**Kick-off: bag palletizing robot**

Our customers bag feed and fertiliser around the clock. They run and repair their machines themselves, and stacking by hand is wearing out their crews. We will build them a palletizing robot arm with a gripper that handles both bags and slip sheets. Plan for 400 a year. The complete machine should sell for about €95,000, so works cost must stay under €55,000.

**Handling**
- 185 kg at the tool flange, gripper included, at up to 2 g; reach 3,143 mm from swivel axis to tool axis.
- 25 kg bags, about 600 x 370 x 130 mm, picked one at a time from 50 mm rollers at 90 mm pitch.
- Cardboard slip sheets, 1,340 x 1,500 mm, 0.9 kg.
- Pallet decks stand 650 mm above the floor and stacks rise to 2,200 mm. Bag centres lie 1.4 to 2.6 m from the swivel axis.
- No dead sector around the robot. The tool turns a full turn either way.
- Half a turn, fully loaded at full reach, within 2.5 s.
- Repeatability ±1 mm.

**Site**
- Floor footprint within 1.7 x 1.7 m. No single lift over 2 t.
- 400 V three-phase, 3 kW on average; 6 bar air. The controller has its own cabinet.
- Tool flange to ISO 9409-1-160-6-M10, as customers own other tools.
- Abrasive dust everywhere, indoors.

**Ownership**
- Joints are greased in place.
- An overrun crash may cost a cheap part, never a casting or a gearbox.
- A held bag must not fall when power or air fails.

Processes and suppliers are open.

# The design

**What the stack asks of the arm**

The fingers that carry a bag will sweep to about 510 mm below the flange. The flange must therefore work from about 1,160 mm above the floor, for the first layer, to about 2,780 mm, to pass over the last with 70 mm to spare. The design load is 185 kg at 2 g, or 3,630 N. At full reach that tilts the swivel with 3,630 x 3.143 = 11.4 kN m, before the arm's own weight.

**Shoulder height and arm lengths**

The lower arm is 1,220 mm and the forearm 1,300 mm. At their widest angle of 165° they span 2,498 mm. The shoulder's 390 mm offset and the wrist's 255 mm bring that to 3,143 mm.

Bolted to the floor, the shoulder would be 945 mm up. The top layer at 2.6 m radius would then need 2.9 m from shoulder to wrist, which the arms don't have. So the base stands on a 1,680 mm stand. At 2.6 m radius and the lowest working height, the lower arm leans 93° of its allowed 100°.

**Keeping the drives off the arm**

A motor and gearbox at the elbow would be the plain layout. They weigh about 130 kg, and the shoulder would have to hold the forearm's moment as well: 5,500 + 3,400 + 130 x 9.81 x 1.22 = about 10,500 N m. A reducer rated at 7,000 N m can't do that.

Instead, both drives face each other on the shoulder line. The right one turns the lower arm. The left one turns a crank, and a rod parallel to the lower arm moves the forearm's tail. The forearm's moment then goes to its own drive, leaving 5,500 N m on one and 3,400 N m on the other. Neither needs a balancer, which would be one more thing to maintain.

The tool must always face down. A tilt drive of the flange drive's size would add 33 kg at the wrist, or about 400 N m on each shoulder drive, plus a servo to repair. Two more parallelograms, joined by a plate at the elbow, keep the wrist level without power.

**Torque and speed, axis by axis**

- Shoulder drives: a 53 N m motor through 159:1 gives 8,400 N m before losses, against 5,500 needed and 7,000 rated. At 140°/s the motor runs at 3,710 of its 4,000 rpm.
- Swivel: the same motor through 128/30 x 33.14 = 141:1. The loaded arm has roughly 3,000 kg m² at full reach. The reducer's 9,800 N m peak brings it to 140°/s in 0.75 s, so half a turn takes about 2.0 s.
- Flange: 12 N m through 73.5:1 gives 880 N m, against 700 rated. 305°/s needs 3,740 rpm.

Cycloidal reducers are bought for all four axes, because their own bearings carry the links. At the shoulder, a thin ball bearing between crank and lower arm helps them. In the swivel's gear stage, 0.3 mm of tooth play at 160 mm radius, divided by 33.14, is 0.18 mm at full reach.

**Iron near the shoulder, aluminium beyond it**

At 400 a year, sand-casting patterns pay for themselves. Welded boxes would need jigs, long seams and stress relief on every robot. The base, turret, left cheek, lower arm and crank are ductile iron. The lower arm is a box with 8 mm walls, thicker at its root.

Forearm, rods, elbow plate and wrist housing are cast in A356. In iron with 8 mm walls, in place of aluminium with 12, the roughly 55 kg forearm would gain some 40 kg and put 500 N m more on the lower arm's drive. At 1,965 mm it is also longer than our machines take, so its tip is a second casting, held by four M16 screws and two pins.

The stand is welded from plate, sawn flats and rectangular tube, which need no patterns. Its feet take up most of the allowed floor, which lowers the pull on the anchors. The arm is bolted on, as the two in one piece would be a 3.1 t lift.

**The drive rod at full stretch**

With the arm stretched out, crank and rod close to 13°, which leaves 125 mm of leverage. The forearm's 3,400 N m then pulls the rod with 27 kN, or 54 kN at 2 g. That is about 24 MPa across the eye, its weakest section. Notch, pressed-in rings and fatigue come on top and have still to be worked out.

All six rod ends use the same pair of 40 x 68 x 19 tapered bearings. One through bore takes both, with a circlip as the shoulder between them.

**Overruns that should cost only a cheap part**

A fixed stop would leave a dead sector in the swivel. So a dog under the turret pushes a pivoted lever aside until it rests on a post, about 2° past the half turn. In a crash the mild steel lever bends. But 3,000 kg m² at 140°/s bring 9 kJ, and it yields at about 84 kN: the dog would run on more than 100 mm, with only 42 mm of lever past the post. A longer or stronger lever is needed. At the shoulder, lugs crush mild steel cups: 165 kN over 17 mm takes 2.8 kJ. Lever and cups are then replaced.

**Fingers between rollers, cups above them**

Each jaw has six 12 mm fingers at 90 mm pitch, which pass between the rollers and under the bag. A press plate holds the bag from above. At 6 bar the jaw cylinder pulls with 1,057 N on a 112 mm lever, or 118 N m; bag and press plate open the jaw with 35 N m. A clamp on the bag's sides would depend on how full it is.

Four suction cups carry the sheet and lift 230 mm, to 173 mm above the fingers' lowest sweep, clear of the bags. Latching valves and a check valve keep the jaws shut when power or air fails, but only while the trapped air lasts: it leaks off in time, and a torn hose lets it out at once. So before release each jaw cylinder must get a spring-applied rod lock that air opens only while the jaw moves. The model doesn't have these locks, and until it does the need is missed. Two things have still to be worked out. One is their room: with the jaw shut, only 32 mm of rod is free between barrel and rod eye. The other is a valve that vents them when power fails, with its hoses: all ten stations of the valve block are taken.

**Cables and hoses**

The harness rises through a 100 mm tube in the swivel, runs up a channel in the lower arm's back and through the hollow forearm. A rotary union with slip ring takes all of the flange's turn, so no hose twists there.

**Assembly and service**

The swivel reducer is screwed to the turret, and both are lowered on to the base. The lower arm, with its reducer, is lowered beside the right cheek and pushed on to it. The crank follows from the left with its own, and then the bolted left cheek closes the shoulder. Forearm, elbow plate, wrist and rods follow, and then the swivel motor, gripper and harness. Eleven nipples grease the eighteen pivot bearings in place. Seal lips point outward, so spent grease pushes dust away.

**Check against the brief**

- Payload 185 kg: met on drive torque, 5,500 of 7,000 N m at rest, and at most 11,000 of the 17,500 N m peak at 2 g. Structure at 2 g: to be tested.
- Reach: met, 3,143 mm.
- Bag area and stack height: met at 1.4 and 2.6 m, bottom and top.
- Bags and roller pitch: met; 414 mm between the jaw arms, 68 to 198 mm under the press plate.
- Slip sheets: grip to be tested.
- No dead sector: met, ±180°. Tool turn: met, ±360°.
- Half turn in 2.5 s: 2.0 s calculated, to be tested.
- Repeatability: to be tested.
- Round-the-clock duty: not shown; the life of reducers and bearings has to be worked out before release.
- Footprint: met, 1,510 x 1,460 mm.
- Lifts: met; stand 1,780 kg, arm 1,330 kg.
- Supply: 400 V and 6 bar met; 3 kW average to be tested.
- Tool flange: met; six M10 on a 160 mm circle, 100 mm pilot, 10 mm pin hole.
- Dust: to be tested. Greasing in place: met for reducers and pivots; not met for the ball bearing between crank and lower arm, which is sealed. It needs a grease way, or the buyer's consent, which isn't in yet.
- Crash parts: not shown, as the swivel lever must change; then to be tested, above all whether the swivel lever stays on its post while it bends, and whether the levelling rods stay clear while the cups crush.
- Held bag: not met; trapped air holds it only for a time, and the rod locks have still to be worked out. A slip sheet does fall when power fails, because its cups vent.
- Cost: not costed. One motor size for three axes, one shoulder reducer and ring used twice, and one rod bearing serve it.

Weak spots: the jaws open outward, so a bag laid beside another has to drop about 190 mm. That stays open: the buyer must say whether his bags stand it, or the jaws must change. The forearm has a joint that a longer machine would spare. Once a crash has crushed the shoulder's cups by 17 mm, the levelling rods clear their neighbours by only about 6 mm.

design.py (build123d, millimetres) builds the pieces and their assembly, and ends with product, the parts list, where each made piece names the folder of its shop programs. Its other words: bodies: what moves as one, the first standing still; joins: how the copies of a body hold; joints: a tree, each at 0 in the pose drawn; stops: copies that meet at the end of a range; loops: pins that close a linkage; couples: gears, screws, belts and cables; followers: pushed along until they touch; order: each copy with the way it comes from, and how far; show: about six seconds of the product at work; stands: false if it is held, hung or bolted down; mounted: what a wall, door or bench holds; pushed: stays until it is moved on; yearly: how many are made in a year; spec: the ratings, loads, sizes and flows of such a product; drives: what moves each axis; tools: tool points with their payload; harnesses: wires and cables with their ends, holds and runs, cut to length. Part 1 of 5:

FILE: design.py
"""Four-axis palletizing robot, 185 kg and 3,143 mm, on a welded stand, with a bag and slip-sheet gripper."""
import math
from collections import namedtuple
from functools import cache

from build123d import *


X, Y, Z = Vector(1, 0, 0), Vector(0, 1, 0), Vector(0, 0, 1)

# Axes. In each link x is forward, y is to the robot's left and z is up.
STAND_HEIGHT = 1680
SHOULDER_X, SHOULDER_Z = 390, 945
LOWER_ARM, FOREARM = 1220, 1300
TAIL = (-540, -15)  # crank pin from the shoulder, and tail pin from the elbow
REAR_LEVER, FRONT_LEVER = (-405, 230), (345, 205)
J4_X, FLANGE_Z = 255, -335
BASE_TURN, J1, J2, J3, J4 = 90, -95, -1.5, 7, 5
RANGES = {"J1": (-180, 180), "J2": (-44, 100), "J3": (-10, 126), "J4": (-360, 360)}

# Castings and threads
DRAFT = math.tan(math.radians(1.5))
STOCK, LARGEST_DRILLED = 3, 20
ARM_STOCK = 4  # on the seats of the two long arms
LEAD = 1  # chamfer at the mouth of a seat
EDGE, BURR = 0.8, 0.25  # chamfers on edges that a hand meets: machined ones, and laser-cut or sawn ones that are broken by hand
PITCH = {4: 0.7, 5: 0.8, 6: 1, 8: 1.25, 10: 1.5, 12: 1.75, 16: 2, 20: 2.5, 24: 3}
CLEAR = {4: 4.5, 5: 5.5, 6: 6.6, 8: 9, 10: 11, 12: 13.5, 16: 17.5, 20: 22, 24: 26}
SLIP = 0.03  # comes off a shaft that is pushed into its hole
TIGHT, ALU_TIGHT = 0.03, 0.06  # interference of a bearing ring that is pressed into steel or iron, and into aluminium
PUSH = 0.02  # play of a bearing ring that is set, or floats, along its seat
END_FLOAT = 0.5  # behind a floating bearing ring
SHIM = 0.5  # nominal; thicker or thinner ones set the preload of a pair of tapered bearings
CORD, GROOVE = 3, (4, 2.4)  # O-rings, squeezed by a fifth

# Stand
LEG_X, LEG_Y, LEG_WIDTH, LEG_WEB, LEG_FLANGE_T, LEG_WEB_T = 465, 450, 260, 220, 15, 10
FOOT = (580, 1460, 60)
ANCHORS = [(x, s * y) for s in (1, -1) for x, y in ((0, 670), (230, 450), (-230, 450))]
CAP_T, FRAME_SIDE, FRAME_TUBE, TOP_SIDE, TOP_T = 20, 1090, (150, 220, 8), 990, 45
FRAME_Z = STAND_HEIGHT - TOP_T - FRAME_TUBE[1]
LEG_LENGTH = FRAME_Z - CAP_T - FOOT[2]
PLATE_EDGE = 2  # chamfer round the upper edges of the flame-cut plates
TRAY_WIDTH, TRAY_HEIGHT, TRAY_SCREWS, TRAY_Z = 80, 70, (-300, 300), FRAME_Z + 4

# Base
BASE_FLANGE, BASE_DECK, BASE_TOP, BASE_REAR = 28, 228, 260, -485
BASE_BOLTS = [(s * x, t * 345) for s in (1, -1) for t in (1, -1) for x in (240, 310)]
BASE_DOWELS, DOWEL_D = [(275, 345), (-275, -345)], 16  # a round and a diamond pin locate the base on the stand
PANEL, PANEL_Z = (640, 196, 4), 132
PANEL_SCREWS = [(y, PANEL_Z + z) for y in (-305, -100, 100, 305) for z in (-86, 86)]
POWER_AT, SIGNAL_AT, AIR_AT, BATTERY_AT, GREASE_AT = (250, PANEL_Z), (150, PANEL_Z), (-200, 175), (10, 125), (-125, 175)
HAN_24B, HAN_16B, HAN_WIDTH = 130, 103, 32  # screw pitches of the bulkhead housings
BASE_COVER_R, BASE_COVER_Z, BASE_COVER_PCD = 286, 12, 544

# Overrun stops: each is met a little beyond the controller's limit, yields in a crash, and is then replaced
DOG_X, DOG_D, STOP_X, STOP_Z, STOP_SHANK, DOG_SEAT, PIN_SEAT, SWIVEL_BUFFER = 370, 50, -266, 256, 45, 50, 34, (62, 40)
STOP_HUB, STOP_WIDTH, STOP_LENGTH, STOP_SPAN, STOP_T, STOP_SWING = 40, 45, 260, 240, 40, 35
OVERRUN, CRUSH_D, CRUSH_BORE, CRUSH_FLOOR, CRUSH_HEIGHT = 1, 32, 23, 4, 34
STOP_R, STOP_Y, STOP_POST, STOP_FOOT, STOP_SCREWS = 285, {"J2": -115, "J3": 120}, 50, (170, 60, 25), (-60, 60)
ELBOW_BUFFER, BUFFER_STUD = (50, 10), (10, 14)

# Servo motors, with keys to DIN 6885. Pilot, bolt circle and inner sizes are estimates
Motor = namedtuple("Motor", "side flats corner flange length cap pilot pcd bolt shaft shaft_length key bearing bore socket")
MAIN_MOTOR = Motor(220, 242, 294, 22, 360, 80, 180, 265, 12, 38, 60, (10, 8, 40), (40, 80, 18), 124, 315)
WRIST_MOTOR = Motor(150, 158, 194, 14, 195, 52, 110, 175, 8, 24, 36, (8, 7, 20), (25, 52, 15), 80, 165)

# Two-stage cycloidal reducers, measured from the output face; their sizes and bolt rings are estimates
Reducer = namedtuple("Reducer", "carrier body flange flange_from flange_to length pcd bolt bolts out_pcd out_bolt out_bolts spigot bore crank sun spur ratio grease dowel")
SWIVEL_RV = Reducer(350, 440, 500, 90, 120, 135, 470, 12, 16, 290, 16, 12, 160, 120, 125, 75, 15, 33.14, 70, None)
SHOULDER_RV = Reducer(280, 350, 400, 65, 100, 125, 375, 12, 24, 230, 20, 15, 130, 0, 96, 32, 18, 159, None, None)  # its bolt rings slip at 37 and 41 kN m, over five times the rated torque
WRIST_RV = Reducer(160, 200, 250, 40, 60, 72, 228, 8, 12, 128, 10, 12, 96, 62, 60, 39, 10, 36.75, 39.5, (72, 60))

SPIGOT_RECESS = 5 + GROOVE[1]  # takes a carrier's spigot over an O-ring and the cable tube's collar

# Swivel drive
J1_MODULE, J1_TEETH, J1_MOTOR_ANGLE = 2.5, (30, 128), -102
BACKLASH = 0.15
J1_CENTRES = J1_MODULE * sum(J1_TEETH) / 2
J1_GEAR_Z, J1_BEARING, J1_TUBE, J1_SEAL = (420, 444), (130, 165, 18), (110, 100), (110, 130, 12)
PINION_BEARING, PINION_BEARING_Z, PINION_CLIP = (65, 100, 18), 454, (62, 2.5, 2.65)  # 6013 under a ring DIN 471: groove, thickness, groove width
TURRET_Z, GEAR_ROOM_Z, DECK_Z, HUB_TOP, PEDESTAL_Z, SADDLE_Z, LUG_Z, TURRET_R = 380, 450, 465, 488, 615, 580, 305, 330

# Shoulder: both drives lie alike about MID_Y, at these distances from it
MID_Y, MOTOR_SEAT, CHEEK_IN, RING_IN, OUTPUT = -20, 275, 240, 190, 90
CHEEK_OUT = {-1: 370, 1: 330}  # right, left
CHEEK_R, RING_R, DRUM_R, RECESS_R, RING_PCD, RING_BOSS = 280, 270, 265, 153, 505, 40
RING_ANGLES = [s * a for s in (1, -1) for a in (15, 40, 65, 90, 115, 140, 165)]
CHEEK_SPIGOT = (166, 7)  # inner radius and height; it enters the bore of the ring that also centres the reducer
CHEEK_BOLTS = [(x, z) for x in (-30, 15, 60, 170, 290, 385) for z in (502, 548)]  # M20; the joint slips at 39 kN m
CHEEK_DOWELS = [(115, 525), (420, 530)]  # a round and a diamond pin
CABLE_HOLE = (190, 635)
HORN_PIN = (SHOULDER_X + REAR_LEVER[0], SHOULDER_Z + REAR_LEVER[1])
WEB_T = 22
SUPPORT_BEARING, SUPPORT_Y = (431.8, 482.6, 25.4), 58  # 17 x 19 x 1 inch
SIDE_Y, LEDGE_Y, FORK_SCREWS = -345, 332, [(x, z) for x in (240, 340) for z in (448, 512)]

# Lower arm: z, back, front, right, left
ARM_ROWS = [(110, -122, 204, -201, 79), (300, -116, 200, -202, 82), (500, -112, 178, -208, 142), (750, -108, 142, -217, 208), (950, -102, 116, -221, 220), (1220, -92, 92, -221, 221)]
ARM_WALL, ROOT_WALL = 8, 16  # of the box, and of its root round the crank's relief and the harness window
EAR_IN, EAR_OUT, EAR_R = 138, 228, 101
EAR_SEAT, EAR_RELIEF = 66, 110  # length of an ear's bore, and the cored diameter behind it
CROTCH = [(-260, 760, 20), (-62, 760, 20), (34, 966, -28), (260, 640, 20), (260, 1420, 20), (-260, 1420, 20)]
CHANNEL = [(-108, 298, 30), (150, 310, 30), (150, 430, 30), (112, 484, -22), (108, 660, 30), (108, 1000, 30), (-108, 1000, 30)]
CHANNEL_X = -30  # its floor; it takes the harness, and crank and drive rod at the ends of their swing
CRANK_RELIEF, RELIEF_Z = [(-56, 22, 20), (10, 126, 20), (-90, 126, 20)], (288, 385)  # where the crank passes with the arm folded
ARM_PAD = (0, 680)
ARM_CLIPS = [(-85, 560), (-108, 700)]
ARM_PLUGS = [((-9, 102, 916), (-13, 0, 3)), ((-25, 59, 849), (-13, 0, 3)), ((-47, EAR_IN - 3, 1099), (0, -1, 0))]  # bosses in the crotch, and the way they face
ARM_BOSSES = [(76, -19, 954), (86, 94, 935)]  # on the crotch's front slope
LEG_WINDOW = [(163, 858, 11), (163, 908, 11)]
ELBOW_BUFFERS = [((112, 0, 886), 27.5), ((CHANNEL_X - 6, 55, 690), 180)]  # seat and slope; the forearm meets them at 20 and 167 degrees to the lower arm

# Forearm: x, half width, underside, top
FOREARM_ROWS = [(-540, 67, -68, 38), (-340, 84, -38, 136), (-160, 106, -22, 214), (40, 116, -40, 250), (260, 110, -8, 240), (560, 84, 18, 196), (930, 70, -22, 128), (1300, 60, -54, 56)]
FOREARM_WALL = 12
FOREARM_WINDOWS = [(-340, 52, 50, 42, 20), (-165, 140, 60, 38, 25), (565, 110, 120, 38, -9), (930, 54, 120, 36, -9)]  # x, z, straight length, radius, slope
ELBOW_HUB, TIP_HUB = (120, 124), (64, 66)  # radius, half width
POST = (232, -120, 66)
TIP_CLIP = (1100, 0, -16)
# No machine here takes the forearm's 1,965 mm, so its tip is a casting of its own, screwed on from inside through the last windows
SEAM_X, SEAM_Z, SEAM_FLANGES, SEAM_OPENING, SEAM_WASHER, SEAM_STOCK = 1050, 37, (22, 30), 60, (17, 30, 3), 6
SEAM_BOLTS = [(y, SEAM_Z + z) for y in (-35, 35) for z in (-34, 34)]  # M16 at 60 kN; the joint opens at 6 kN m and slips at 2.6 of torsion, against 2.6 and 1.5 in service
SEAM_DOWELS = [(y, SEAM_Z) for y in (-46, 46)]  # a round and a diamond pin

# Pivots; bearings to ISO 355, seals to ISO 6194
Pivot = namedtuple("Pivot", "bearing land seal sleeve cap cap_t pcd bolt hub ear")
ELBOW_PIVOT = Pivot((80, 125, 29), 100, 12, 145, 194, 20, 150, 10, ELBOW_HUB[1], EAR_OUT)
WRIST_PIVOT = Pivot((50, 80, 20), 65, 8, 94, 130, 14, 98, 8, TIP_HUB[1], 125)
SLEEVE_LIP = 6
ROD_BEARING, ROD_LAND, ROD_SEAL, EYE_R, EYE_WIDTH, EYE_SHOULDER = (40, 68, 19), 50, 7, 54, 62, 2.5
EYE_GROOVE = (71, 2.65)  # the shoulder between an eye's cups is a ring DIN 472, so that one bore takes both
FORK_PCD, FORK_SUNK = 66, 4  # pin and washer reach so far into the ears, which keeps the washer clear of the J1 motor
FORK_IN, FORK_OUT, LUG_Y, LUG_T = 37, 72, 250, 55
PLATE_HUB_T, PLATE_BEARING, PLATE_LAND, PLATE_SEAL = 86, (70, 110, 25), 85, 12

# Wrist
J4_MODULE, J4_TEETH, J4_MOTOR_ANGLE = 2, (39, 78), -34
J4_CENTRES = J4_MODULE * sum(J4_TEETH) / 2
J4_GEAR_Z, J4_BEARING, J4_TUBE, J4_SEAL = (-220, -204), (70, 90, 10), (58, 50), (58, 72, 8)
WRIST_SEAT, WRIST_ROOM_Z, WRIST_DECK, WRIST_MOTOR_Z, WRIST_EAR_IN = -250, -200, -185, -165, 78
UPRIGHT_Y = LUG_Y - 2 * FORK_IN
TOOL_FLANGE, TOOL_PCD, TOOL_PILOT = (200, 25), 160, 100  # ISO 9409-1-160-6-M10
WRIST_CLIPS = [(330, 0), (308, 135)]
UNION_D, UNION_HEIGHT, UNION_COLLAR, UNION_ARM, UNION_PORTS = 64, 90, (70, 18), 103, {"air": -11, "lead": 12}  # rotary union on the wrist tube
BRACKET_X, BRACKET_Z, BRACKET_SCREWS, COUPLING_Z = 435, (88, 160), [(395, 104), (395, 144)], (140, 108)  # tool socket and air coupling

# Covers of bent sheet: width, height, length; and where they sit
WRIST_COVER, WRIST_COVER_AT = (170, 56, 84), (378, -45)
CABLE_COVER, CABLE_COVER_AT = (230, 240, 75), (290, 616)
COVER_T, COVER_LIP, CLIP_HEIGHT = 2, 26, 36
GUARD_PATH, GUARD_Z, GUARD_SCREWS = [(-160, 80), (-160, -75), (-75, -160), (95, -160)], (25, 350), (50, 280)

# Gripper, from the flange face
ADAPTER, BAR, FRAME_X, FRAME_Y = (580, 240, 25), (25, 60), 290, 340
BAR_Z = -ADAPTER[2] - BAR[1] / 2
JAW_Y, JAW_X, JAW_LEVER, JAW_DROP, JAW_T, JAW_SHAFT, JAW_PLAY = 235, 160, 120, 275, 10, 25, 0.5
FINGER_BAR, FINGER_D, FINGER_DROP, FINGER_REACH, FINGER_BEND = (500, 30), 12, 125, 200, 30
FINGERS = [-225 + 90 * k for k in range(6)]
ANCHOR_Y, CYLINDER_X, CYLINDER_EYE, ROD_D = 75, 190, 20, 20
TWIN, TWIN_STROKE, TWIN_PLATE, LIFT_Y = (36, 76, 200), 130, 12, 295
CUP_X, SUCTION_ARM, SHEET, SHEET_Z = 470, (210, 50, 15), (1340, 1500, 3), -565
CUP_STROKE, CUP_PORT = 100, 85  # with the twin cylinders it lifts the cups 173 mm over the fingers' lowest sweep
PRESS_PLATE = (540, 340, 12)


# ---------------------------------------------------------------- outlines and bodies

def polar(r, angle, about=(0, 0)):
    return about[0] + r * math.cos(math.radians(angle)), about[1] + r * math.sin(math.radians(angle))


def circle_of(pcd, count, start=0, about=(0, 0)):
    return [polar(pcd / 2, start + 360 * k / count, about) for k in range(count)]


def output_bolts(rv):
    return circle_of(rv.out_pcd, rv.out_bolts, 180 / rv.out_bolts)


def across(axis, at):
    """The plane across an axis; a sketch on it reads (y, z), (x, z) or (x, y)."""
    return {"x": Plane.YZ.offset(at), "y": Plane.XZ.offset(-at), "z": Plane.XY.offset(at)}[axis]


def facing(at, way, x_dir=None):
    """A place whose z points the given way."""
    return Plane(at, x_dir=x_dir or (Y if abs(Vector(way).X) > 0.9 else X), z_dir=way).location


def belt(circles, grow=0):
    """The outline that runs anticlockwise round circles (u, v, radius); a negative radius is a hollow."""
    circles = [(Vector(u, v), r + grow) for u, v, r in circles]
    if len(circles) == 1:
        return Wire.make_circle(circles[0][1], Plane(circles[0][0]))
    spans = []
    for (a, ra), (b, rb) in zip(circles, circles[1:] + circles[:1]):
        way = (b - a).normalized().rotate(Axis.Z, math.degrees(math.asin((ra - rb) / (b - a).length)))
        out = Vector(way.Y, -way.X)
        spans.append((a + out * ra, b + out * rb, way))
    edges = []
    for (start, end, way), (onward, _, _) in zip(spans, spans[1:] + spans[:1]):
        edges.append(Edge.make_line(start, end))
        if (onward - end).length > 1e-6:
            edges.append(Edge.make_tangent_arc(end, way, onward))
    return Wire(edges)


def corners(u0, u1, v0, v1, r):
    return [(u0 + r, v0 + r, r), (u1 - r, v0 + r, r), (u1 - r, v1 - r, r), (u0 + r, v1 - r, r)]


def pad(circles, axis, low, high, edge=0, parting=None, grow=0):
    """An outline drawn along an axis, with draft away from the parting, and its end edges rounded by edge or (low, high)."""
    levels = [low, parting, high] if parting is not None and low < parting < high else [low, high]
    far = [0 if parting is None else abs(level - parting) for level in levels]
    wires = [across(axis, level) * belt(circles, grow - DRAFT * (f - min(far))) for level, f in zip(levels, far)]
    way = {"x": X, "y": Y, "z": Z}[axis]
    solid = Solid.extrude(Face(wires[0]), way * (high - low)) if parting is None else Solid.make_loft(wires, ruled=True)
    for level, r in zip((low, high), edge if isinstance(edge, tuple) else (edge, edge)):
        if r:
            solid = solid.fillet(r, [e for e in solid.edges() if abs(e.position_at(0.5).dot(way) - level) < 1e-4])
    return solid


def faced_boss(spot, r, low, high, stock=STOCK, parting=None):
    """A round boss along y, as cast. The chamfer on its stock runs on below the faces low and high, so that facing leaves no square edge."""
    solid = pad([(*spot, r)], "y", low - stock, high + stock, 0, parting)
    ends = solid.edges().group_by(Axis.Y)
    return solid.chamfer(stock + EDGE, None, ends[0] + ends[-1])


def rod(at, along, d, length):
    return Solid.make_cylinder(d / 2, length, Plane(at, z_dir=along))


def block(x0, x1, y0, y1, z0, z1):
    return Solid.make_box(x1 - x0, y1 - y0, z1 - z0, Plane((x0, y0, z0)))


def even(rows, count):
    """Rows at even steps, on curves that pass through the given ones and never overshoot them."""
    rates = [[(v - u) / (b[0] - a[0]) for u, v in zip(a, b)] for a, b in zip(rows, rows[1:])]
    slopes = [rates[0], *([2 * p * q / (p + q) if p * q > 0 else 0 for p, q in zip(a, b)] for a, b in zip(rates, rates[1:])), rates[-1]]
    for i in range(count):
        at = rows[0][0] + (rows[-1][0] - rows[0][0]) * i / (count - 1)
        k = max(j for j in range(len(rows) - 1) if rows[j][0] <= at)
        h = rows[k + 1][0] - rows[k][0]
        t = (at - rows[k][0]) / h
        yield [(1 + 2 * t) * (1 - t) ** 2 * a + t * (1 - t) ** 2 * h * p + t * t * (3 - 2 * t) * b + t * t * (t - 1) * h * q
               for a, b, p, q in zip(rows[k], rows[k + 1], slopes[k], slopes[k + 1])]


def box_section(axis, at, u0, u1, v0, v1, r, wall=0, parting=0):
    """A cast box section with round corners, drafted from a parting at u; with wall, the room inside it."""
    u0, u1, v0, v1, r = u0 + wall, u1 - wall, v0 + wall, v1 - wall, r - wall
    a, b = DRAFT * (parting - u0 - r), DRAFT * (u1 - r - parting)
    return across(axis, at) * Face(belt([(u0 + r, v0 + r + a, r), (parting, v0, 0), (u1 - r, v0 + r + b, r),
                                         (u1 - r, v1 - r - b, r), (parting, v1, 0), (u0 + r, v1 - r - a, r)]))


def steps(start, *lands, lead=0.8, inside=False, nose=0, tracks=()):
    """A turned contour (r, z) from lands (diameter, end), with a lead-in on every outer corner.
    The lands in tracks carry a lip seal, and taper into it by nose on their diameter, at 20 degrees (ISO 6194)."""
    sign, points = -1 if inside else 1, []
    for k, (d, end) in enumerate(lands):
        r, cut = d / 2, d > LARGEST_DRILLED or not inside  # drilled holes stay as drilled
        first = cut and (k == 0 or sign * (d - lands[k - 1][0]) > 4 * lead)
        last = cut and (k == len(lands) - 1 or sign * (d - lands[k + 1][0]) > 4 * lead)
        taper = (nose / 2, 1.4 * nose) if k in tracks else (lead, lead)
        near = (lead, lead) if last else taper
        points += [(r - sign * near[0], start), (r, start + near[1])] if first else [(r, start)]
        points += [(r, end - taper[1]), (r - sign * taper[0], end)] if last else [(r, end)]
        start = end
    return points


Turned = namedtuple("Turned", "start outside inside nose tracks groove", defaults=((), 0, (), None))  # lands (diameter, end) along z; groove: diameter, start, width


def outer_contour(shape):
    return steps(shape.start, *shape.outside, nose=shape.nose, tracks=shape.tracks)


def half_section(shape):
    """The sketch that a turned piece is revolved from."""
    outside = outer_contour(shape)
    inside = steps(shape.start, *shape.inside, inside=True) if shape.inside else [(0, shape.start), (0, shape.outside[-1][1])]
    return profile(outside + inside[::-1])


def profile(points):
    return Plane.XZ * Face(Wire.make_polygon(points))


def gear_outline(module, teeth):
    """Involute teeth of 20 degrees, one of them on +x."""
    pitch = module * teeth / 2
    base, root, tip = pitch * math.cos(math.radians(20)), pitch - 1.25 * module, pitch + module

    def involute(r):
        angle = math.acos(min(base / r, 1))
        return math.tan(angle) - angle

    def flank(r, tooth, side):
        half = (math.pi * module / 2 - BACKLASH) / (2 * pitch) + involute(pitch) - involute(r)
        return polar(r, 360 * tooth / teeth + side * math.degrees(half))

    edges = []
    for k in range(teeth):
        edges += [Edge.make_three_point_arc(*(flank(r, k, -1) for r in (root, pitch, tip))), Edge.make_line(flank(tip, k, -1), flank(tip, k, 1)),
                  Edge.make_three_point_arc(*(flank(r, k, 1) for r in (tip, pitch, root))), Edge.make_line(flank(root, k, 1), flank(root, k + 1, -1))]
    return Face(Wire(edges))


def folded(path, t):
    """The section of a sheet whose middle follows path, bent at an inner radius of 1.5 t."""
    with BuildSketch(mode=Mode.PRIVATE) as section:
        with BuildLine():
            FilletPolyline(*path, radius=2 * t)
        trace(line_width=t)
    return section.sketch


# ---------------------------------------------------------------- machined features
# at lies on the finished face and along points into the metal; was is the size that the casting has there.

Cut = namedtuple("Cut", "kind at along d depth was", defaults=(0, 0))


def cuts(kind, places, along, d, depth=0, was=0):
    return [Cut(kind, Vector(at), Vector(along), d, depth, was) for at in places]


def on(axis, level, points):
    return [across(axis, level).from_local_coords(tuple(p)) for p in points]


def seats(kind, places, along, d, depth, was=0):
    """Bores or spigots, each with its lead-in."""
    return cuts(kind, places, along, d, depth, was) + cuts("bevel" if kind == "spigot" else "lead", places, along, d, LEAD)


def line_bore(spot, d, low, high, was=0):
    """A bore along y, right through, with a lead-in at both ends."""
    return [*seats("bore", on("y", low, [spot]), Y, d, high - low + STOCK + 1, was), *cuts("lead", on("y", high, [spot]), -Y, d, LEAD)]


def grease_way(at, along, d, depth):
    """A drilling with the thread of a grease nipple at its mouth."""
    return [*cuts("hole", [at], along, d, depth), *cuts("tap", [at], along, 10, 11)]


def zero_hole(at, along):
    """With the axis at zero, gauge pins in the holes of its two links lie in one plane with it."""
    return cuts("ream", [at], along, 6, 10)


def tap_drill(size):
    return round(size - PITCH[size] + 0.01, 1)


def pilot(cut):
    """The drill that makes a hole, or goes before its tap or reamer."""
    return tap_drill(cut.d) if cut.kind == "tap" else round(cut.d - (0.5 if cut.d > 13 else 0.3) * (cut.kind == "ream"), 2)


def drill_depth(cut):
    return cut.depth + (2 * PITCH[cut.d] if cut.kind == "tap" else 0)


def cutters(features):
    """The metal that each feature takes away."""
    solids = []
    for cut in features:
        r, core = cut.d / 2, pilot(cut) / 2
        if cut.kind == "face":
            points = [(cut.was / 2, -3 * STOCK), (r, -3 * STOCK), (r, 0), (cut.was / 2, 0)]
        elif cut.kind == "spigot":
            points = [(r, -STOCK - 1), (r + 18, -STOCK - 1), (r + 18, cut.depth), (r, cut.depth)]
        elif cut.kind == "lead":
            points = [(0, -0.5), (r + cut.depth + 0.5, -0.5), (r - 0.5, cut.depth + 0.5), (0, cut.depth + 0.5)]
        elif cut.kind == "bevel":
            points = [(r - cut.depth - 0.5, -0.5), (r + 0.5, -0.5), (r + 0.5, cut.depth + 0.5)]
        elif cut.kind == "groove":
            points = [(0, 0), (r, 0), (r, cut.depth), (0, cut.depth)]
        elif cut.kind in ("tap", "ream"):
            points = [(0, -1), (r, -1), (r, cut.depth), (core, cut.depth), (core, drill_depth(cut)), (0, drill_depth(cut) + 0.6 * core)]
        else:
            point = 0.6 * r if cut.kind in ("hole", "clamp") else 0
            points = [(0, -STOCK - 1), (r, -STOCK - 1), (r, cut.depth), (0, cut.depth + point)]
        solids.append(facing(cut.at, cut.along) * Solid.revolve(profile(points), 360, Axis.Z))
    return solids


J1_MOTOR = polar(J1_CENTRES, J1_MOTOR_ANGLE)
J4_MOTOR = polar(J4_CENTRES, J4_MOTOR_ANGLE, (J4_X, 0))
SHOULDER = (SHOULDER_X, SHOULDER_Z)


# ---------------------------------------------------------------- base

NOSE = [(250, 20, 12), (318, 20, 12), (400, 110, -50), (512, 205, 12), (512, 222, 12), (250, 222, 12)]
BASE_CLIP, BASE_EARTH = (-318, 0, 236), (-335, 115, 236)
BASE_GREASE = (0, -SWIVEL_RV.grease)
BASE_COVER_SCREWS = circle_of(BASE_COVER_PCD, 6, 30)
BUFFER_POSTS = [polar((STOP_WIDTH + SWIVEL_BUFFER[0]) / 2, side * (90 - STOP_SWING), polar(STOP_SPAN, side * (180 - STOP_SWING), (STOP_X, 0)))
                for side in (1, -1)]  # beside the lever's end at full swing, outside the dog's circle
STOP_BOSS = 36
BASE_CLAMPS = cuts("clamp", on("z", BASE_FLANGE + 2, [(x, s * 355) for x in (-150, 0, 150, 385) for s in (1, -1)]), -Z, 8, 40)
BASE_UNDERSIDE = cuts("sink", on("z", BASE_DECK - 2, output_bolts(SWIVEL_RV)), Z, 30, 2)
BASE_TOPSIDE = [*cuts("face", [(0, 0, BASE_TOP)], -Z, 380, was=120),
                *seats("bore", [(0, 0, BASE_TOP)], -Z, SWIVEL_RV.spigot, SPIGOT_RECESS, was=96), *seats("bore", [(0, 0, BASE_TOP - SPIGOT_RECESS)], -Z, J1_TUBE[0] + 2, 20, was=96),
                *seats("bore", [(STOP_X, 0, STOP_Z)], -Z, STOP_SHANK, PIN_SEAT + 1), *seats("bore", on("z", STOP_Z, BUFFER_POSTS), -Z, STOP_SHANK, DOG_SEAT + 1),
                *cuts("hole", on("z", BASE_TOP, output_bolts(SWIVEL_RV)), -Z, CLEAR[16], 36)]
BASE_FEET = cuts("sink", on("z", BASE_FLANGE + 2, BASE_BOLTS), -Z, 42, 2)
BASE_DRILLED = [*cuts("hole", on("z", BASE_FLANGE, BASE_BOLTS), -Z, CLEAR[20], BASE_FLANGE + 1), *cuts("tap", on("x", BASE_REAR, PANEL_SCREWS), X, 6, 20), *cuts("tap", [BASE_CLIP], Z, 8, 12),
                *cuts("tap", [BASE_EARTH], Z, 6, 12), *cuts("tap", [(*BASE_GREASE, BASE_DECK - 2)], Z, 10, 30), *cuts("tap", on("z", BASE_COVER_Z, BASE_COVER_SCREWS), Z, 6, 14),
                *zero_hole((524, 0, 213), -X), *seats("ream", on("z", 0, BASE_DOWELS), Z, DOWEL_D, BASE_FLANGE + 4)]


@cache
def base_outside():
    with BuildPart() as base:
        add(pad([(-458, -360, 30), (400, -350, 40), (820, 0, -500), (400, 350, 40), (-458, 360, 30)], "z", -STOCK, BASE_FLANGE + 2, (0, 5), 0))
        with BuildSketch(Plane.XZ) as section:
            Polygon((0, 10), (305, 10), (268, 240), (180, 254), (176, BASE_TOP + STOCK), (0, BASE_TOP + STOCK), align=None)
            fillet([v for v in section.vertices() if abs(v.X - 268) < 1], 30)
        revolve(axis=Axis.Z)
        fillet(base.edges(Select.NEW), 10)
        add(pad(corners(BASE_REAR - 10, -372, -362, 362, 18), "z", 5, 252, (0, 10), -STOCK))  # connector box
        fillet(base.edges(Select.NEW), 3)
        add(pad(corners(-420, -150, -170, 170, 20), "z", 6, 256, (0, 14), -STOCK))  # cable tunnel
        fillet(base.edges(Select.NEW), 10)
        for angle in (36, -36):  # ribs to the front feet
            add(pad([(*polar(250, angle), 14), (*polar(455, angle), 14)], "z", 8, 215, (0, 6), -STOCK))
            fillet(base.edges(Select.NEW), 10)
        add(pad(NOSE, "y", -55, 55, 8))
        fillet(base.edges(Select.NEW), 10)
        add([pad([(*spot, STOP_BOSS)], "z", 240, STOP_Z, (0, 3)) for spot in BUFFER_POSTS])
        add(block(BASE_REAR - 50, BASE_REAR, -450, 450, -20, 300), mode=Mode.SUBTRACT)
    return base.part


@cache
def base_room():
    """Open to the stand below and to the connector plate behind"""
    with BuildPart() as room:
        with BuildSketch(Plane.XZ) as section:
            Polygon((0, -40), (300, -40), (258, 226), (50, 226), (50, 300), (0, 300), align=None)
            fillet([v for v in section.vertices() if abs(v.X - 258) < 1], 20)
        revolve(axis=Axis.Z)
        add(pad(corners(BASE_REAR + 8, -380, -354, 354, 18), "z", -39, 242, (0, 8), -39))
        add(pad(corners(-410, -190, -153, 153, 14), "z", -38, BASE_CLIP[2], (0, 8)))
        add(pad(corners(-290, 290, PANEL_Z - 72, PANEL_Z + 72, 20), "x", BASE_REAR - 40, BASE_REAR + 30))
        add(pad([(230, 22, 6), (310, 22, 6), (400, 110, -62), (500, 215, 6), (230, 216, 6)], "y", -43, 43, 5))
        add(pad([(STOP_X, 0, STOP_BOSS)], "z", STOP_Z - PIN_SEAT, STOP_Z, (4, 0)), mode=Mode.SUBTRACT)
        for _, y in BUFFER_POSTS:  # a beam from wall to wall under each post
            add(pad(corners(y - STOP_BOSS, y + STOP_BOSS, STOP_Z - DOG_SEAT, STOP_Z + 10, 8), "x", BASE_REAR + 2, -374), mode=Mode.SUBTRACT)
        add([pad([(x, y, 11), (1.15 * x, 1.15 * y, 11)], "z", BASE_COVER_Z, BASE_COVER_Z + 22, (0, 4)) for x, y in BASE_COVER_SCREWS], mode=Mode.SUBTRACT)
    return room.part


def make_base():
    with BuildPart() as base:
        add(base_outside())
        add(base_room(), mode=Mode.SUBTRACT)
        split(bisect_by=Plane.XY)
        add(cutters(BASE_CLAMPS + BASE_UNDERSIDE + BASE_TOPSIDE + BASE_FEET + BASE_DRILLED), mode=Mode.SUBTRACT)
    return base.part


# ---------------------------------------------------------------- turret and left cheek

def shoulder_y(side, distance):
    return MID_Y + side * distance


def ring_bolts(about=(0, 0)):
    return [polar(RING_PCD / 2, angle, about) for angle in RING_ANGLES]


CHEEK_CORED = 120  # the motor bore is cast small, so that the cheek can be screwed down inside it
SPIGOT_TOP = CHEEK_IN - CHEEK_SPIGOT[1]


def cheek_spigot(side):
    return pad([(*SHOULDER, SHOULDER_RV.body / 2 + STOCK)], "y", *sorted(shoulder_y(side, y) for y in (SPIGOT_TOP - STOCK, CHEEK_IN)))


def cheek_room(side):
    """The motor's recess, and the channel round it between the screw bosses."""
    out = CHEEK_OUT[side]
    with BuildPart() as room:
        with BuildSketch(Plane.XY.offset(CHEEK_IN - 30)) as channel:
            Circle(CHEEK_R - 13)
            for angle in RING_ANGLES:
                with Locations(polar(RING_PCD / 2 + 15, angle)):
                    SlotCenterToCenter(30, RING_BOSS, rotation=angle, mode=Mode.SUBTRACT)
            fillet([v for v in channel.vertices() if abs(math.hypot(v.X, v.Y) - CHEEK_R + 13) < 0.01 and abs(v.Y) > 1], 10)
        extrude(amount=out - CHEEK_IN + 30 - 8)
        revolve(profile([(0, CHEEK_IN - 40), (192, CHEEK_IN - 40), (192, CHEEK_IN + 12), (RECESS_R + 11, CHEEK_IN + 30), (RECESS_R + 13, out), (0, out)]), Axis.Z, mode=Mode.SUBTRACT)
        cored = CHEEK_CORED / 2
        revolve(profile([(0, CHEEK_IN - 30), (200, CHEEK_IN - 30), (200, SPIGOT_TOP - STOCK), (CHEEK_SPIGOT[0], SPIGOT_TOP - STOCK), (CHEEK_SPIGOT[0] - 1, CHEEK_IN),
                         (cored, CHEEK_IN), (cored, MOTOR_SEAT + STOCK), (RECESS_R - 11, MOTOR_SEAT + STOCK),
                         (RECESS_R - 7, MOTOR_SEAT - 2), (RECESS_R - 3, MOTOR_SEAT - 2), (RECESS_R, MOTOR_SEAT + 1), (RECESS_R + 2, out - EDGE),
                         (RECESS_R + 8, out + 6 - EDGE), (RECESS_R + 8, out + 30), (0, out + 30)]), Axis.Z)
    return facing((SHOULDER_X, MID_Y, SHOULDER_Z), Y * side) * room.part


Cheek = namedtuple("Cheek", "front seat land rim ring_holes motor_taps")


def cheek_cuts(side):
    inward, (face, seat, back, top) = Y * -side, (on("y", shoulder_y(side, y), [SHOULDER]) for y in (CHEEK_OUT[side], MOTOR_SEAT, CHEEK_IN, SPIGOT_TOP))
    return Cheek([*cuts("face", face, inward, 2 * CHEEK_R + 6, was=290), *cuts("sink", on("y", face[0].Y, ring_bolts(SHOULDER)), inward, 26, 20)],
                 cuts("face", seat, inward, 2 * RECESS_R - 8, was=MAIN_MOTOR.pilot - 10),
                 [*cuts("face", top, -inward, SHOULDER_RV.body + 24, was=SHOULDER_RV.body - 40), *seats("spigot", top, -inward, SHOULDER_RV.body - SLIP, CHEEK_SPIGOT[1]),
                  *cuts("bore", back, -inward, MAIN_MOTOR.pilot, MOTOR_SEAT - CHEEK_IN + STOCK + 1, was=CHEEK_CORED)],
                 cuts("face", back, -inward, 2 * CHEEK_R + 6, was=406),
                 cuts("hole", on("y", shoulder_y(side, CHEEK_OUT[side] - 20), ring_bolts(SHOULDER)), inward, CLEAR[16], CHEEK_OUT[side] - CHEEK_IN - 16),
                 cuts("tap", on("y", seat[0].Y, circle_of(MAIN_MOTOR.pcd, 4, 45, SHOULDER)), inward, 12, 22))  # blind, as the grease room lies behind


def centre_seats(x, z, bearing, seal, cored):
    """For a centre gear's floating upper bearing, a step that clears its inner ring, and the cable tube's seal."""
    return [*seats("bore", [(x, 0, z)], Z, bearing[1] + PUSH, bearing[2] + END_FLOAT, was=cored),
            *cuts("bore", [(x, 0, z + bearing[2])], Z, round(0.7 * bearing[1] + 0.3 * bearing[0]), 1, was=cored),
            *seats("bore", [(x, 0, z + bearing[2] + 1)], Z, seal[1], seal[2], was=cored)]


LEFT_FACE, RIGHT_FACE = shoulder_y(1, CHEEK_IN), shoulder_y(-1, CHEEK_IN)
TURRET_SIDE = [(112, 406, 24), (366, 406, 24), (*SHOULDER, CHEEK_R + 2)]
SADDLE = [(RIGHT_FACE + 47, SADDLE_Z + 50, 50), (420, SADDLE_Z + 20, 20), (420, 1300, 20), (RIGHT_FACE + 17, 1300, 20)]
TURRET_CLIPS = {"deck": (-225, -70, DECK_Z), "right": (190, -170, SADDLE_Z), "left": (270, 130, SADDLE_Z)}
TRUNK_CLIP = (0, J1_MOTOR[1] + 114, PEDESTAL_Z - 11)
TURRET_OUTLET = (*polar(170, 135), DECK_Z)  # grease comes in under the reducer and leaves here
STOP_TAPS = {axis: [(SHOULDER_X + x, y) for x in STOP_SCREWS] for axis, y in STOP_Y.items()}
TURRET_CLAMPS = cuts("clamp", on("z", DECK_Z, [polar(290, a) for a in (115, 140, 165, 190, 215, 235)]), -Z, 8, 30)
TURRET_UNDERSIDE = [*cuts("face", [(0, 0, TURRET_Z)], Z, SWIVEL_RV.flange + 20, was=360),
                    *seats("bore", [(0, 0, TURRET_Z)], Z, SWIVEL_RV.body, 17, was=SWIVEL_RV.body - 20),
                    *centre_seats(0, GEAR_ROOM_Z, J1_BEARING, J1_SEAL, 116), *seats("bore", [(DOG_X, 0, LUG_Z)], Z, STOP_SHANK, DOG_SEAT + 1),
                    *cuts("tap", on("z", TURRET_Z, circle_of(SWIVEL_RV.pcd, SWIVEL_RV.bolts)), Z, 12, 24)]
TURRET_TOPSIDE = [*cuts("face", [(*J1_MOTOR, PEDESTAL_Z)], -Z, 300),
                  *seats("bore", [(*J1_MOTOR, PEDESTAL_Z)], -Z, MAIN_MOTOR.pilot, 6, was=143),
                  *cuts("tap", on("z", PEDESTAL_Z, circle_of(MAIN_MOTOR.pcd, 4, 45, J1_MOTOR)), -Z, 12, 32)]
WELL_Z = PINION_BEARING_Z + PINION_BEARING[2] + 2
PINION_SEAT = seats("bore", [(*J1_MOTOR, WELL_Z)], -Z, PINION_BEARING[1], WELL_Z - GEAR_ROOM_Z + 1, was=PINION_BEARING[1] - 12)
TURRET_JOINT = [*cuts("tap", on("y", LEFT_FACE, CHEEK_BOLTS), -Y, 20, 36), *cuts("ream", on("y", LEFT_FACE, CHEEK_DOWELS), -Y, 16, 20)]
TURRET_JOINT_FACE = corners(-150, 560, DECK_Z + 1, SADDLE_Z + 30, 40)
TURRET_DRILLED = [*cuts("tap", on("z", SADDLE_Z, sum(STOP_TAPS.values(), [])), -Z, 20, 36), *zero_hole((407, 0, 368), -X),
                  *cuts("tap", TURRET_CLIPS.values(), -Z, 8, 16), *cuts("tap", [TRUNK_CLIP], -Y, 8, 14),
                  *cuts("tap", on("y", SIDE_Y, FORK_SCREWS), Y, 12, 24), *cuts("tap", on("y", LEDGE_Y, FORK_SCREWS[::2]), -Y, 12, 24), *cuts("tap", [TURRET_OUTLET], -Z, 10, 19)]


@cache
def turret_outside():
    right = shoulder_y(-1, CHEEK_OUT[-1])
    with BuildPart() as turret:
        add(pad(TURRET_SIDE, "y", right + 2, 305, (8, 16)))
        add(pad(SADDLE, "x", 0, 800), mode=Mode.SUBTRACT)
        fillet(turret.edges(Select.NEW), 6)
        add(block(0, 800, LEFT_FACE + STOCK, 400, DECK_Z + 1, 700), mode=Mode.SUBTRACT)  # ledge under the left cheek
        add(pad([(-500, 300, 10), (SIDE_Y - 10, 300, 10), (SIDE_Y - 60, 550, 60), (right - 12, 668, 10), (-500, 668, 10)], "x", 0, 800), mode=Mode.SUBTRACT)
        fillet(turret.edges(Select.NEW), 5)
        add(faced_boss(SHOULDER, CHEEK_R - 7, right, RIGHT_FACE))
        add(cheek_spigot(-1))
        with BuildSketch(Plane.XZ) as section:
            Polygon((0, TURRET_Z - STOCK), (252, TURRET_Z - STOCK), (256, TURRET_Z + 4), (TURRET_R, TURRET_Z + 4), (TURRET_R - 3, DECK_Z), (108, DECK_Z), (96, HUB_TOP), (0, HUB_TOP), align=None)
            fillet([v for v in section.vertices() if v.X > 50 and v.Y > DECK_Z - 1], 14)
        revolve(axis=Axis.Z)
        add(pad(corners(-65, 130, DECK_Z - 30, SADDLE_Z - 4, 24), "y", LEFT_FACE - 40, LEFT_FACE + STOCK, (10, 0)))
        add(pad([(*J1_MOTOR, 92)], "z", DECK_Z - 10, PEDESTAL_Z - 10))
        fillet(turret.edges(Select.NEW), 10)
        add(pad(corners(J1_MOTOR[0] - 114, J1_MOTOR[0] + 114, J1_MOTOR[1] - 114, J1_MOTOR[1] + 114, 30), "z", PEDESTAL_Z - 26, PEDESTAL_Z + STOCK, (6, 0)))
        add(pad([(290, -120, 22), (385, -40, 22), (385, 40, 22), (290, 120, 22)], "z", LUG_Z, TURRET_Z + 35, (14, 0)))  # lug for the dog of the J1 stop
        fillet(turret.edges(Select.NEW), 3)
        add([pad([(*spot, 15)], "y", 295, LEDGE_Y) for spot in FORK_SCREWS[::2]])
    return turret.part

@cache
def turret_rooms():
    """Gear room, box beam and cheek"""
    seat = PINION_BEARING[1] / 2
    with BuildPart() as gears:
        revolve(profile([(0, TURRET_Z - 40), (214, TURRET_Z - 40), (214, GEAR_ROOM_Z - 12), (202, GEAR_ROOM_Z), (60, GEAR_ROOM_Z), (60, HUB_TOP + 30), (0, HUB_TOP + 30)]), Axis.Z)
        with Locations(J1_MOTOR):
            add(Solid.revolve(profile([(0, 416), (seat + 2, 416), (seat + 2, GEAR_ROOM_Z), (seat - STOCK, GEAR_ROOM_Z), (seat - STOCK, WELL_Z), (72, WELL_Z), (78, WELL_Z + 6),
                                       (78, PEDESTAL_Z + 30), (0, PEDESTAL_Z + 30)]), 360, Axis.Z))
    with BuildPart() as channel:  # lightens the rim, and goes round the wall of the pinion's well
        with BuildSketch(Plane.XZ.rotated((0, 0, 73))):
            with Locations((286, 400)):
                RectangleRounded(66, 110, 10)
            with Locations((259, 435)):
                RectangleRounded(66, 38, 10)
        revolve(axis=Axis.Z, revolution_arc=214)
        add(pad([(*J1_MOTOR, seat + 16)], "z", 402, DECK_Z, (12, 0)), mode=Mode.SUBTRACT)
    with BuildPart() as beam:
        add(pad(TURRET_SIDE, "y", SIDE_Y + 18, LEFT_FACE - 30, 8, grow=-10))
        add(pad(SADDLE, "x", 0, 800, grow=11), mode=Mode.SUBTRACT)
        add(pad([(*SHOULDER, CHEEK_R)], "y", -400, 0), mode=Mode.SUBTRACT)
        add(pad([(114, 408, 12), (364, 408, 12), (384, 440, 12), (114, 440, 12)], "y", 150, 293, (0, 8)))
        add(pad([(0, 0, 250)], "z", 300, DECK_Z - 4, (0, 24)), mode=Mode.SUBTRACT)
        add(pad([(350, -35, 50), (350, 45, 50)], "z", SADDLE_Z - 30, SADDLE_Z + 30))
        add(pad([(292, -85, 10), (366, -30, 10), (366, 30, 10), (292, 85, 10)], "z", 320, 420, (6, 0)))
        add(pad([(DOG_X, 0, STOP_BOSS + 2)], "z", LUG_Z, LUG_Z + DOG_SEAT + 12, (0, 8)), mode=Mode.SUBTRACT)
        add([pad([(*spot, 20)], "z", SADDLE_Z - 50, SADDLE_Z, (6, 0)) for spots in STOP_TAPS.values() for spot in spots], mode=Mode.SUBTRACT)
        add([pad(corners(y - 10, y + 10, SADDLE_Z - 90, SADDLE_Z + 10, 6), "x", 60, 540) for y in STOP_Y.values()], mode=Mode.SUBTRACT)  # a rib under each stop block
        add(pad([(*CABLE_HOLE, 32)], "y", -420, RIGHT_FACE + 40))
    return [gears.part, channel.part, beam.part, cheek_room(-1)]


def make_turret():
    with BuildPart() as turret:
        add(turret_outside())
        add(turret_rooms(), mode=Mode.SUBTRACT)
        add(pad(TURRET_JOINT_FACE, "y", LEFT_FACE, LEFT_FACE + 200), mode=Mode.SUBTRACT)
        add(cutters(sum(cheek_cuts(-1), [])), mode=Mode.SUBTRACT)
        add(cutters(TURRET_CLAMPS + TURRET_UNDERSIDE + TURRET_TOPSIDE + PINION_SEAT + TURRET_JOINT + TURRET_DRILLED), mode=Mode.SUBTRACT)
    return turret.part


CHEEK_FOOT_T = 24
HORN = [(-150, 490, 22), (240, 490, 22), (260, 900, 22), (*HORN_PIN, 50), (-290, 800, -272)]
HORN_PANELS = [[(-48, 606, 12), (44, 606, 12), (82, 800, 12), (80, 950, 12), (10, 1093, 14), (-290, 800, -292)], [(-132, 498, 10), (-90, 498, 10), (-90, 545, 10)]]
COVER_SCREWS = [(CABLE_COVER_AT[0] + s * (CABLE_COVER[0] + COVER_LIP + 4) / 2, CABLE_COVER_AT[1] + z) for s in (1, -1) for z in (-24, 24)]
CHEEK_OUTSIDE = [*cuts("tap", on("y", LEDGE_Y, FORK_SCREWS[1::2]), -Y, 12, 24), *cuts("face", on("y", LUG_Y + LUG_T, [HORN_PIN]), -Y, 112),
                 *cuts("sink", on("y", LEFT_FACE + CHEEK_FOOT_T + 2, CHEEK_BOLTS), -Y, 33, 2), *cuts("tap", on("y", LEFT_FACE + CHEEK_FOOT_T + 2, COVER_SCREWS), -Y, 6, 13)]
CHEEK_INSIDE = [*cuts("bore", on("y", LUG_Y - 12, [HORN_PIN]), Y, 66, 12),
                *seats("bore", on("y", LUG_Y, [HORN_PIN]), Y, ROD_BEARING[0], LUG_T + STOCK + 1),
                *cuts("hole", on("y", LEFT_FACE, CHEEK_BOLTS), Y, CLEAR[20], CHEEK_FOOT_T + 4), *cuts("ream", on("y", LEFT_FACE, CHEEK_DOWELS), Y, 16, 30)]
CHEEK_JOINT_FACE = corners(-85, 495, DECK_Z - 10, SADDLE_Z + 20, 40)


@cache
def cheek_outside():
    left = shoulder_y(1, CHEEK_OUT[1])
    with BuildPart() as cheek:
        add(pad([(112, 493, 24), (416, 493, 24), (*SHOULDER, CHEEK_R + 2)], "y", LEFT_FACE + 3, left - 2, (4, 8), 270))
        add(faced_boss(SHOULDER, CHEEK_R - 9, LEFT_FACE, left))
        add(cheek_spigot(1))
        add(pad(HORN, "y", LUG_Y - 12, LUG_Y + LUG_T - 3, 8, 270))
        fillet(cheek.edges(Select.NEW), 5)
        add(pad([(*HORN_PIN, 40)], "y", 280, LUG_Y + LUG_T + STOCK, 0, 270))
        add(pad([(-50, 486, 14), (415, 486, 14), (460, 562, 14), (-50, 562, 14)], "y", LEFT_FACE - STOCK, 250, 0, 270))
        add([pad([(*spot, 14)], "y", 300, LEDGE_Y) for spot in FORK_SCREWS[1::2]])
    return cheek.part


@cache
def cheek_rooms():
    pocket = [(-42, 492, 12), (412, 492, 12), (500, 640, 12), (*SHOULDER, -CHEEK_R - 1), (128, 790, 12), (80, 596, -28), (-42, 556, 12)]
    bosses = [pad([(x, z - 40, 15), (x, z, 15)], "y", LEFT_FACE, LEDGE_Y + 5) for x, z in FORK_SCREWS[1::2]]
    return [cheek_room(1), pad(pocket, "y", LEFT_FACE + CHEEK_FOOT_T + 2, 350, (4, 0)).cut(*bosses).fuse(pad([(*CABLE_COVER_AT, 30)], "y", 190, 300)),
            *(pad(panel, "y", *span) for panel in HORN_PANELS for span in ((200, 264, (0, 8)), (276, 340, (8, 0))))]


def make_left_cheek():
    """With the horn that anchors the rear levelling rod. Its bolted foot is"""
    with BuildPart() as cheek:
        add(cheek_outside())
        add(cheek_rooms(), mode=Mode.SUBTRACT)
        add(pad(CHEEK_JOINT_FACE, "y", LEFT_FACE - 10, LEFT_FACE), mode=Mode.SUBTRACT)
        add(cutters(sum(cheek_cuts(1), CHEEK_OUTSIDE + CHEEK_INSIDE)), mode=Mode.SUBTRACT)
    return cheek.part


RING_T = CHEEK_IN - RING_IN
RING_SCREWS = {side: circle_of(450, 4, 45 + 20 * side) for side in (1, -1)}  # hold it to the table, either side up, with their heads sunk
RING_CLAMPS = [cut for side, spots in RING_SCREWS.items() for d, depth in ((8, RING_T + 2 * STOCK), (16, 12))
               for cut in cuts("clamp", on("z", RING_T / 2 + side * (RING_T / 2 + STOCK), spots), Z * -side, d, depth)]
RING_INNER = [*cuts("face", [(0, 0, 0)], Z, 2 * RING_R + 20, was=320), *seats("bore", [(0, 0, 0)], Z, SHOULDER_RV.body, RING_T + 0.5, was=SHOULDER_RV.body - 12),
              *cuts("tap", on("z", 0, circle_of(SHOULDER_RV.pcd, SHOULDER_RV.bolts)), Z, 12, 38)]
RING_GREASE = [(Vector(*polar(RING_R - 0.75, a), 37), Vector(polar(1, a))) for a in (127.5, -127.5)]
RING_DRILLED = [*(cut for at, out in RING_GREASE for cut in (Cut("hole", at, -out, 8, RING_R - SHOULDER_RV.body / 2), Cut("tap", at, -out, 10, 16))), *zero_hole((RING_R, 0, 14), -X)]
RING_OUTER = [*cuts("face", [(0, 0, RING_T)], -Z, 2 * RING_R + 20, was=320), *cuts("tap", on("z", RING_T, ring_bolts()), -Z, 16, 35),
              *cuts("lead", [(0, 0, RING_T - GROOVE[1])], -Z, SHOULDER_RV.body, LEAD / 2),
              *cuts("bore", [(0, 0, RING_T)], -Z, SHOULDER_RV.body + 9, GROOVE[1], was=SHOULDER_RV.body - 12)]  # for the O-ring against the cheek


def ring_outside():
    return pad([(0, 0, RING_R)], "z", -STOCK, RING_T + STOCK, 0, 0)


def ring_room():
    return pad([(0, 0, SHOULDER_RV.body / 2 - STOCK)], "z", -40, RING_T + 40, 0, 0)


def make_reducer_ring():
    with BuildPart() as ring:
        add(ring_outside())
        add(ring_room(), mode=Mode.SUBTRACT)
        add(cutters(RING_CLAMPS + RING_INNER + RING_OUTER + RING_DRILLED), mode=Mode.SUBTRACT)
    return ring.part


# ---------------------------------------------------------------- lower arm and crank

ARM_SEAT, CRANK_SEAT = shoulder_y(-1, OUTPUT), shoulder_y(1, OUTPUT)
DRUM_Y = (shoulder_y(-1, RING_IN) + 4, 86)
OUTPUT_BOLTS = output_bolts(SHOULDER_RV)
WEB_CLIP = (15, ARM_SEAT + 17, 205)
ROOT_FLOOR = corners(-142, 180, 220, 430, 30)  # the thick part of the channel's floor
FLARE, FLARE_FROM, FLARE_ARC = [(220, 0), (250, 12), (285, 12)], 35, 85  # under the box the web widens to a rim: radius, and width added a side
LEG_RIB, LEG_RIB_Y = [(28, z, 8) for z in (860, 1140)], (100, 230)  # ties the walls of each leg to the crotch, against the elbow bearings' thrust
ARM_CLAMPS = cuts("clamp", on("y", ARM_SEAT + 5, circle_of(420, 8, 22.5)), Y, 8, 16)  # screw it to the table
ARM_FACES = [*cuts("face", [(0, ARM_SEAT, 0)], Y, 310, was=112), *(cut for s in (1, -1) for cut in cuts("face", [(0, s * EAR_OUT, LOWER_ARM)], Y * -s, 2 * EAR_R + 10, was=82))]
ARM_SPOTS = [*cuts("face", [(0, ARM_SEAT + WEB_T, 0)], -Y, 310, was=112), *cuts("face", on("y", EAR_OUT, [ARM_PAD]), -Y, 60)]  # under the screw heads, and where the runner was
ARM_BORES = [*seats("bore", [(0, DRUM_Y[1], 0)], -Y, SUPPORT_BEARING[1] + 0.08, DRUM_Y[1] - SUPPORT_Y, SUPPORT_BEARING[1] - 3 * ARM_STOCK),  # G7: the bearing floats in it
             *seats("bore", [(0, ARM_SEAT, 0)], Y, SHOULDER_RV.spigot, WEB_T + ARM_STOCK + 1, SHOULDER_RV.spigot - 3 * ARM_STOCK),
             *(cut for s in (1, -1) for cut in seats("bore", [(0, s * EAR_OUT, LOWER_ARM)], Y * -s, ELBOW_PIVOT.land, EAR_SEAT + 2, ELBOW_PIVOT.land - 3 * ARM_STOCK))]
PLUG_SEATS = [(Vector(at), Vector(out).normalized()) for at, out in ARM_PLUGS]
ELBOW_SEATS = [(Vector(at), X.rotate(Axis.Y, -slope)) for at, slope in ELBOW_BUFFERS]
ARM_DRILLED = [*cuts("hole", on("y", ARM_SEAT, OUTPUT_BOLTS), Y, CLEAR[SHOULDER_RV.out_bolt], WEB_T + 2), *zero_hole((DRUM_R, DRUM_Y[0] + 14, 0), -X),
               *(Cut("tap", at, -out, BUFFER_STUD[0], 22) for at, out in ELBOW_SEATS), *(Cut("tap", at, -out, 8, 15) for at, out in PLUG_SEATS),
               *(cut for s in (1, -1) for cut in cuts("tap", on("y", s * EAR_OUT, circle_of(ELBOW_PIVOT.pcd, 6, 0, (0, LOWER_ARM))), Y * -s, 10, 24)),
               *cuts("tap", on("x", CHANNEL_X - 4, ARM_CLIPS), X, 8, 17), *cuts("tap", [WEB_CLIP], -Y, 8, 16)]


LUG_FACE, LUG_WIDTH = STOP_POST / 2 + CRUSH_HEIGHT, 50


def lug_turns(axis):
    """The side of the stop block that each lug meets, and the angle of the axis when it does."""
    return (1, RANGES[axis][1] + OVERRUN), (-1, RANGES[axis][0] - OVERRUN)


def stop_lugs(axis):
    """Two lugs on a drum, over its web, which meet the crush cups on the saddle"""
    outline = [(LUG_FACE + 4, -299, 4), (LUG_FACE + 20, -292, 6), (LUG_FACE + 110, -190, 6), (LUG_FACE + 6, -245, 6)]
    return [Rot(0, -limit, 0) * pad([(side * x, z, r) for x, z, r in outline][::side], "y", STOP_Y[axis] - LUG_WIDTH / 2, STOP_Y[axis] + LUG_WIDTH / 2, 3)
            for side, limit in lug_turns(axis)]


def arm_sections(wall=0):
    return [box_section("z", *row, 32, wall) for row in even(ARM_ROWS, 12)]


@cache
def lower_arm_outside():
    with BuildPart() as arm:
        loft(arm_sections())
        add(pad([(0, LOWER_ARM, EAR_R)], "y", -EAR_OUT - ARM_STOCK, EAR_OUT + ARM_STOCK, 4))
        add(pad(CROTCH, "y", -EAR_IN, EAR_IN, 18), mode=Mode.SUBTRACT)
        add(pad(CHANNEL, "x", -200, CHANNEL_X, (0, 16)), mode=Mode.SUBTRACT)
        add(pad([(0, 0, DRUM_R)], "y", *DRUM_Y, 3))
        fillet(arm.edges(Select.NEW), 10)
        add(pad(CRANK_RELIEF, "z", *RELIEF_Z, 12), mode=Mode.SUBTRACT)
        add(pad([(*ARM_PAD, 24)], "y", 170, EAR_OUT + ARM_STOCK))
        add(stop_lugs("J2"))
        add([rod(at, -out, 56, 9) for at, out in ELBOW_SEATS])
        add([rod(at, -out, 22, 8) for at, out in PLUG_SEATS] + [rod(at, -ELBOW_SEATS[0][1], 26, 8) for at in ARM_BOSSES])
        for spot in ARM_CLIPS:
            add(pad([(*spot, 12)], "x", CHANNEL_X - 4, CHANNEL_X + 2, (2, 0)))
        for y, z, x in ((-95, 690, 160), (135, 690, 160)):  # pads for the user's equipment
            add(pad([(y, z, 22)], "x", 130, x, (0, 5), 0))
            fillet(arm.edges(Select.NEW), 5)
    return arm.part


@cache
def lower_arm_room():
    """The box, and the drum on both sides of its web"""
    inner, web, seat = DRUM_R - ARM_WALL, (ARM_SEAT - ARM_STOCK, ARM_SEAT + WEB_T + ARM_STOCK), SUPPORT_BEARING[1] / 2
    bore = SHOULDER_RV.spigot / 2 - ARM_STOCK
    with BuildPart() as room:
        loft(arm_sections(ARM_WALL))
        add(pad(CROTCH, "y", -EAR_IN - ARM_WALL, EAR_IN + ARM_WALL, 18 + ARM_WALL, grow=ARM_WALL), mode=Mode.SUBTRACT)
        add(pad(CHANNEL, "x", -200, CHANNEL_X + ARM_WALL, (0, 16 + ARM_WALL), grow=ARM_WALL), mode=Mode.SUBTRACT)
        add(pad(CRANK_RELIEF, "z", RELIEF_Z[0] - ROOT_WALL, RELIEF_Z[1] + ROOT_WALL, 12 + ROOT_WALL, grow=ROOT_WALL), mode=Mode.SUBTRACT)
        add(pad(ROOT_FLOOR, "x", CHANNEL_X - 18, CHANNEL_X + ROOT_WALL, (0, 8)), mode=Mode.SUBTRACT)
        add(pad([(0, 0, DRUM_R)], "y", SUPPORT_Y - 8, DRUM_Y[1] + 20), mode=Mode.SUBTRACT)  # the support bearing's seat runs on through the box
        add([pad(LEG_RIB, "y", *sorted(s * y for y in LEG_RIB_Y)) for s in (1, -1)], mode=Mode.SUBTRACT)
        add(pad([(0, LOWER_ARM, EAR_R - 6)], "y", -300, 300), mode=Mode.SUBTRACT)
        add([rod(at, -out, 50, 16) for at, out in ELBOW_SEATS], mode=Mode.SUBTRACT)
        with BuildSketch():
            Polygon((0, DRUM_Y[0] - 40), (inner, DRUM_Y[0] - 40), (inner, SUPPORT_Y - 22), (seat - 7, SUPPORT_Y - 8), (seat - 7, SUPPORT_Y - 1), (seat - ARM_STOCK, SUPPORT_Y + 2),
                    (seat - ARM_STOCK, DRUM_Y[1] + 40), (0, DRUM_Y[1] + 40), align=None)
        revolve(axis=Axis.Y)
        with BuildSketch():
            Polygon((bore, web[0]), (145, web[0]), (165, ARM_SEAT + 5), (DRUM_R + 15, ARM_SEAT + 5), (DRUM_R + 15, WEB_CLIP[1]), (165, WEB_CLIP[1]), (145, web[1]), (bore, web[1]), align=None)
        revolve(axis=Axis.Y, mode=Mode.SUBTRACT)
        with BuildSketch(Plane.XY.rotated((0, -FLARE_FROM, 0))):
            Polygon(*((r, ARM_SEAT + 5 - more) for r, more in FLARE), *((r, WEB_CLIP[1] + more) for r, more in FLARE[::-1]), align=None)
        revolve(axis=Axis((0, 0, 0), -Y), revolution_arc=FLARE_ARC, mode=Mode.SUBTRACT)
        with BuildSketch(Plane.XY.rotated((0, 78, 0))):  # the slot that lets the harness into the drum, and the drive rod at full reach
            with Locations((-DRUM_R - 5, -25)):
                Rectangle(60, 118)
        revolve(axis=Axis((0, 0, 0), -Y), revolution_arc=250)
        add(pad([(-70, 350, 42), (-70, 425, 42)], "x", CHANNEL_X - 30, CHANNEL_X + 30))  # harness window
        add(pad(LEG_WINDOW, "x", -140, -80))
    return room.part


def ear_core():
    relief = EAR_OUT - EAR_SEAT
    return rod((0, -EAR_OUT - 40, LOWER_ARM), Y, ELBOW_PIVOT.land - 2 * ARM_STOCK, 2 * EAR_OUT + 80).fuse(rod((0, -relief, LOWER_ARM), Y, EAR_RELIEF, 2 * relief))


def make_lower_arm():
    with BuildPart() as arm:
        add(lower_arm_outside())
        add([lower_arm_room(), ear_core()], mode=Mode.SUBTRACT)
        add(cutters(ARM_CLAMPS + ARM_FACES + ARM_SPOTS + ARM_BORES + ARM_DRILLED), mode=Mode.SUBTRACT)
    return arm.part


# x, underside, top, right, left
CRANK_ROWS = [(-540, -72, 42, -67, 67), (-440, -92, 66, -66, 92), (-360, -112, 94, -6, 140), (-285, -134, 124, 88, 156), (-170, -168, 168, 96, 157)]
CRANK_Y = (91, shoulder_y(1, RING_IN) - 6)
CUP_R = 204  # clears the reducer's flange
ROOT_ARC, ROOT_TOP, ROOT_WAY = 110, CRANK_Y[1] - 4, corners(110, 144, -60, 60, 15)  # where the lever joins it the drum is solid, but for the way of the lever's core
CRANK_CLAMPS = cuts("clamp", on("y", CRANK_SEAT - 5, circle_of(366, 8, 22.5)), -Y, 8, 20)
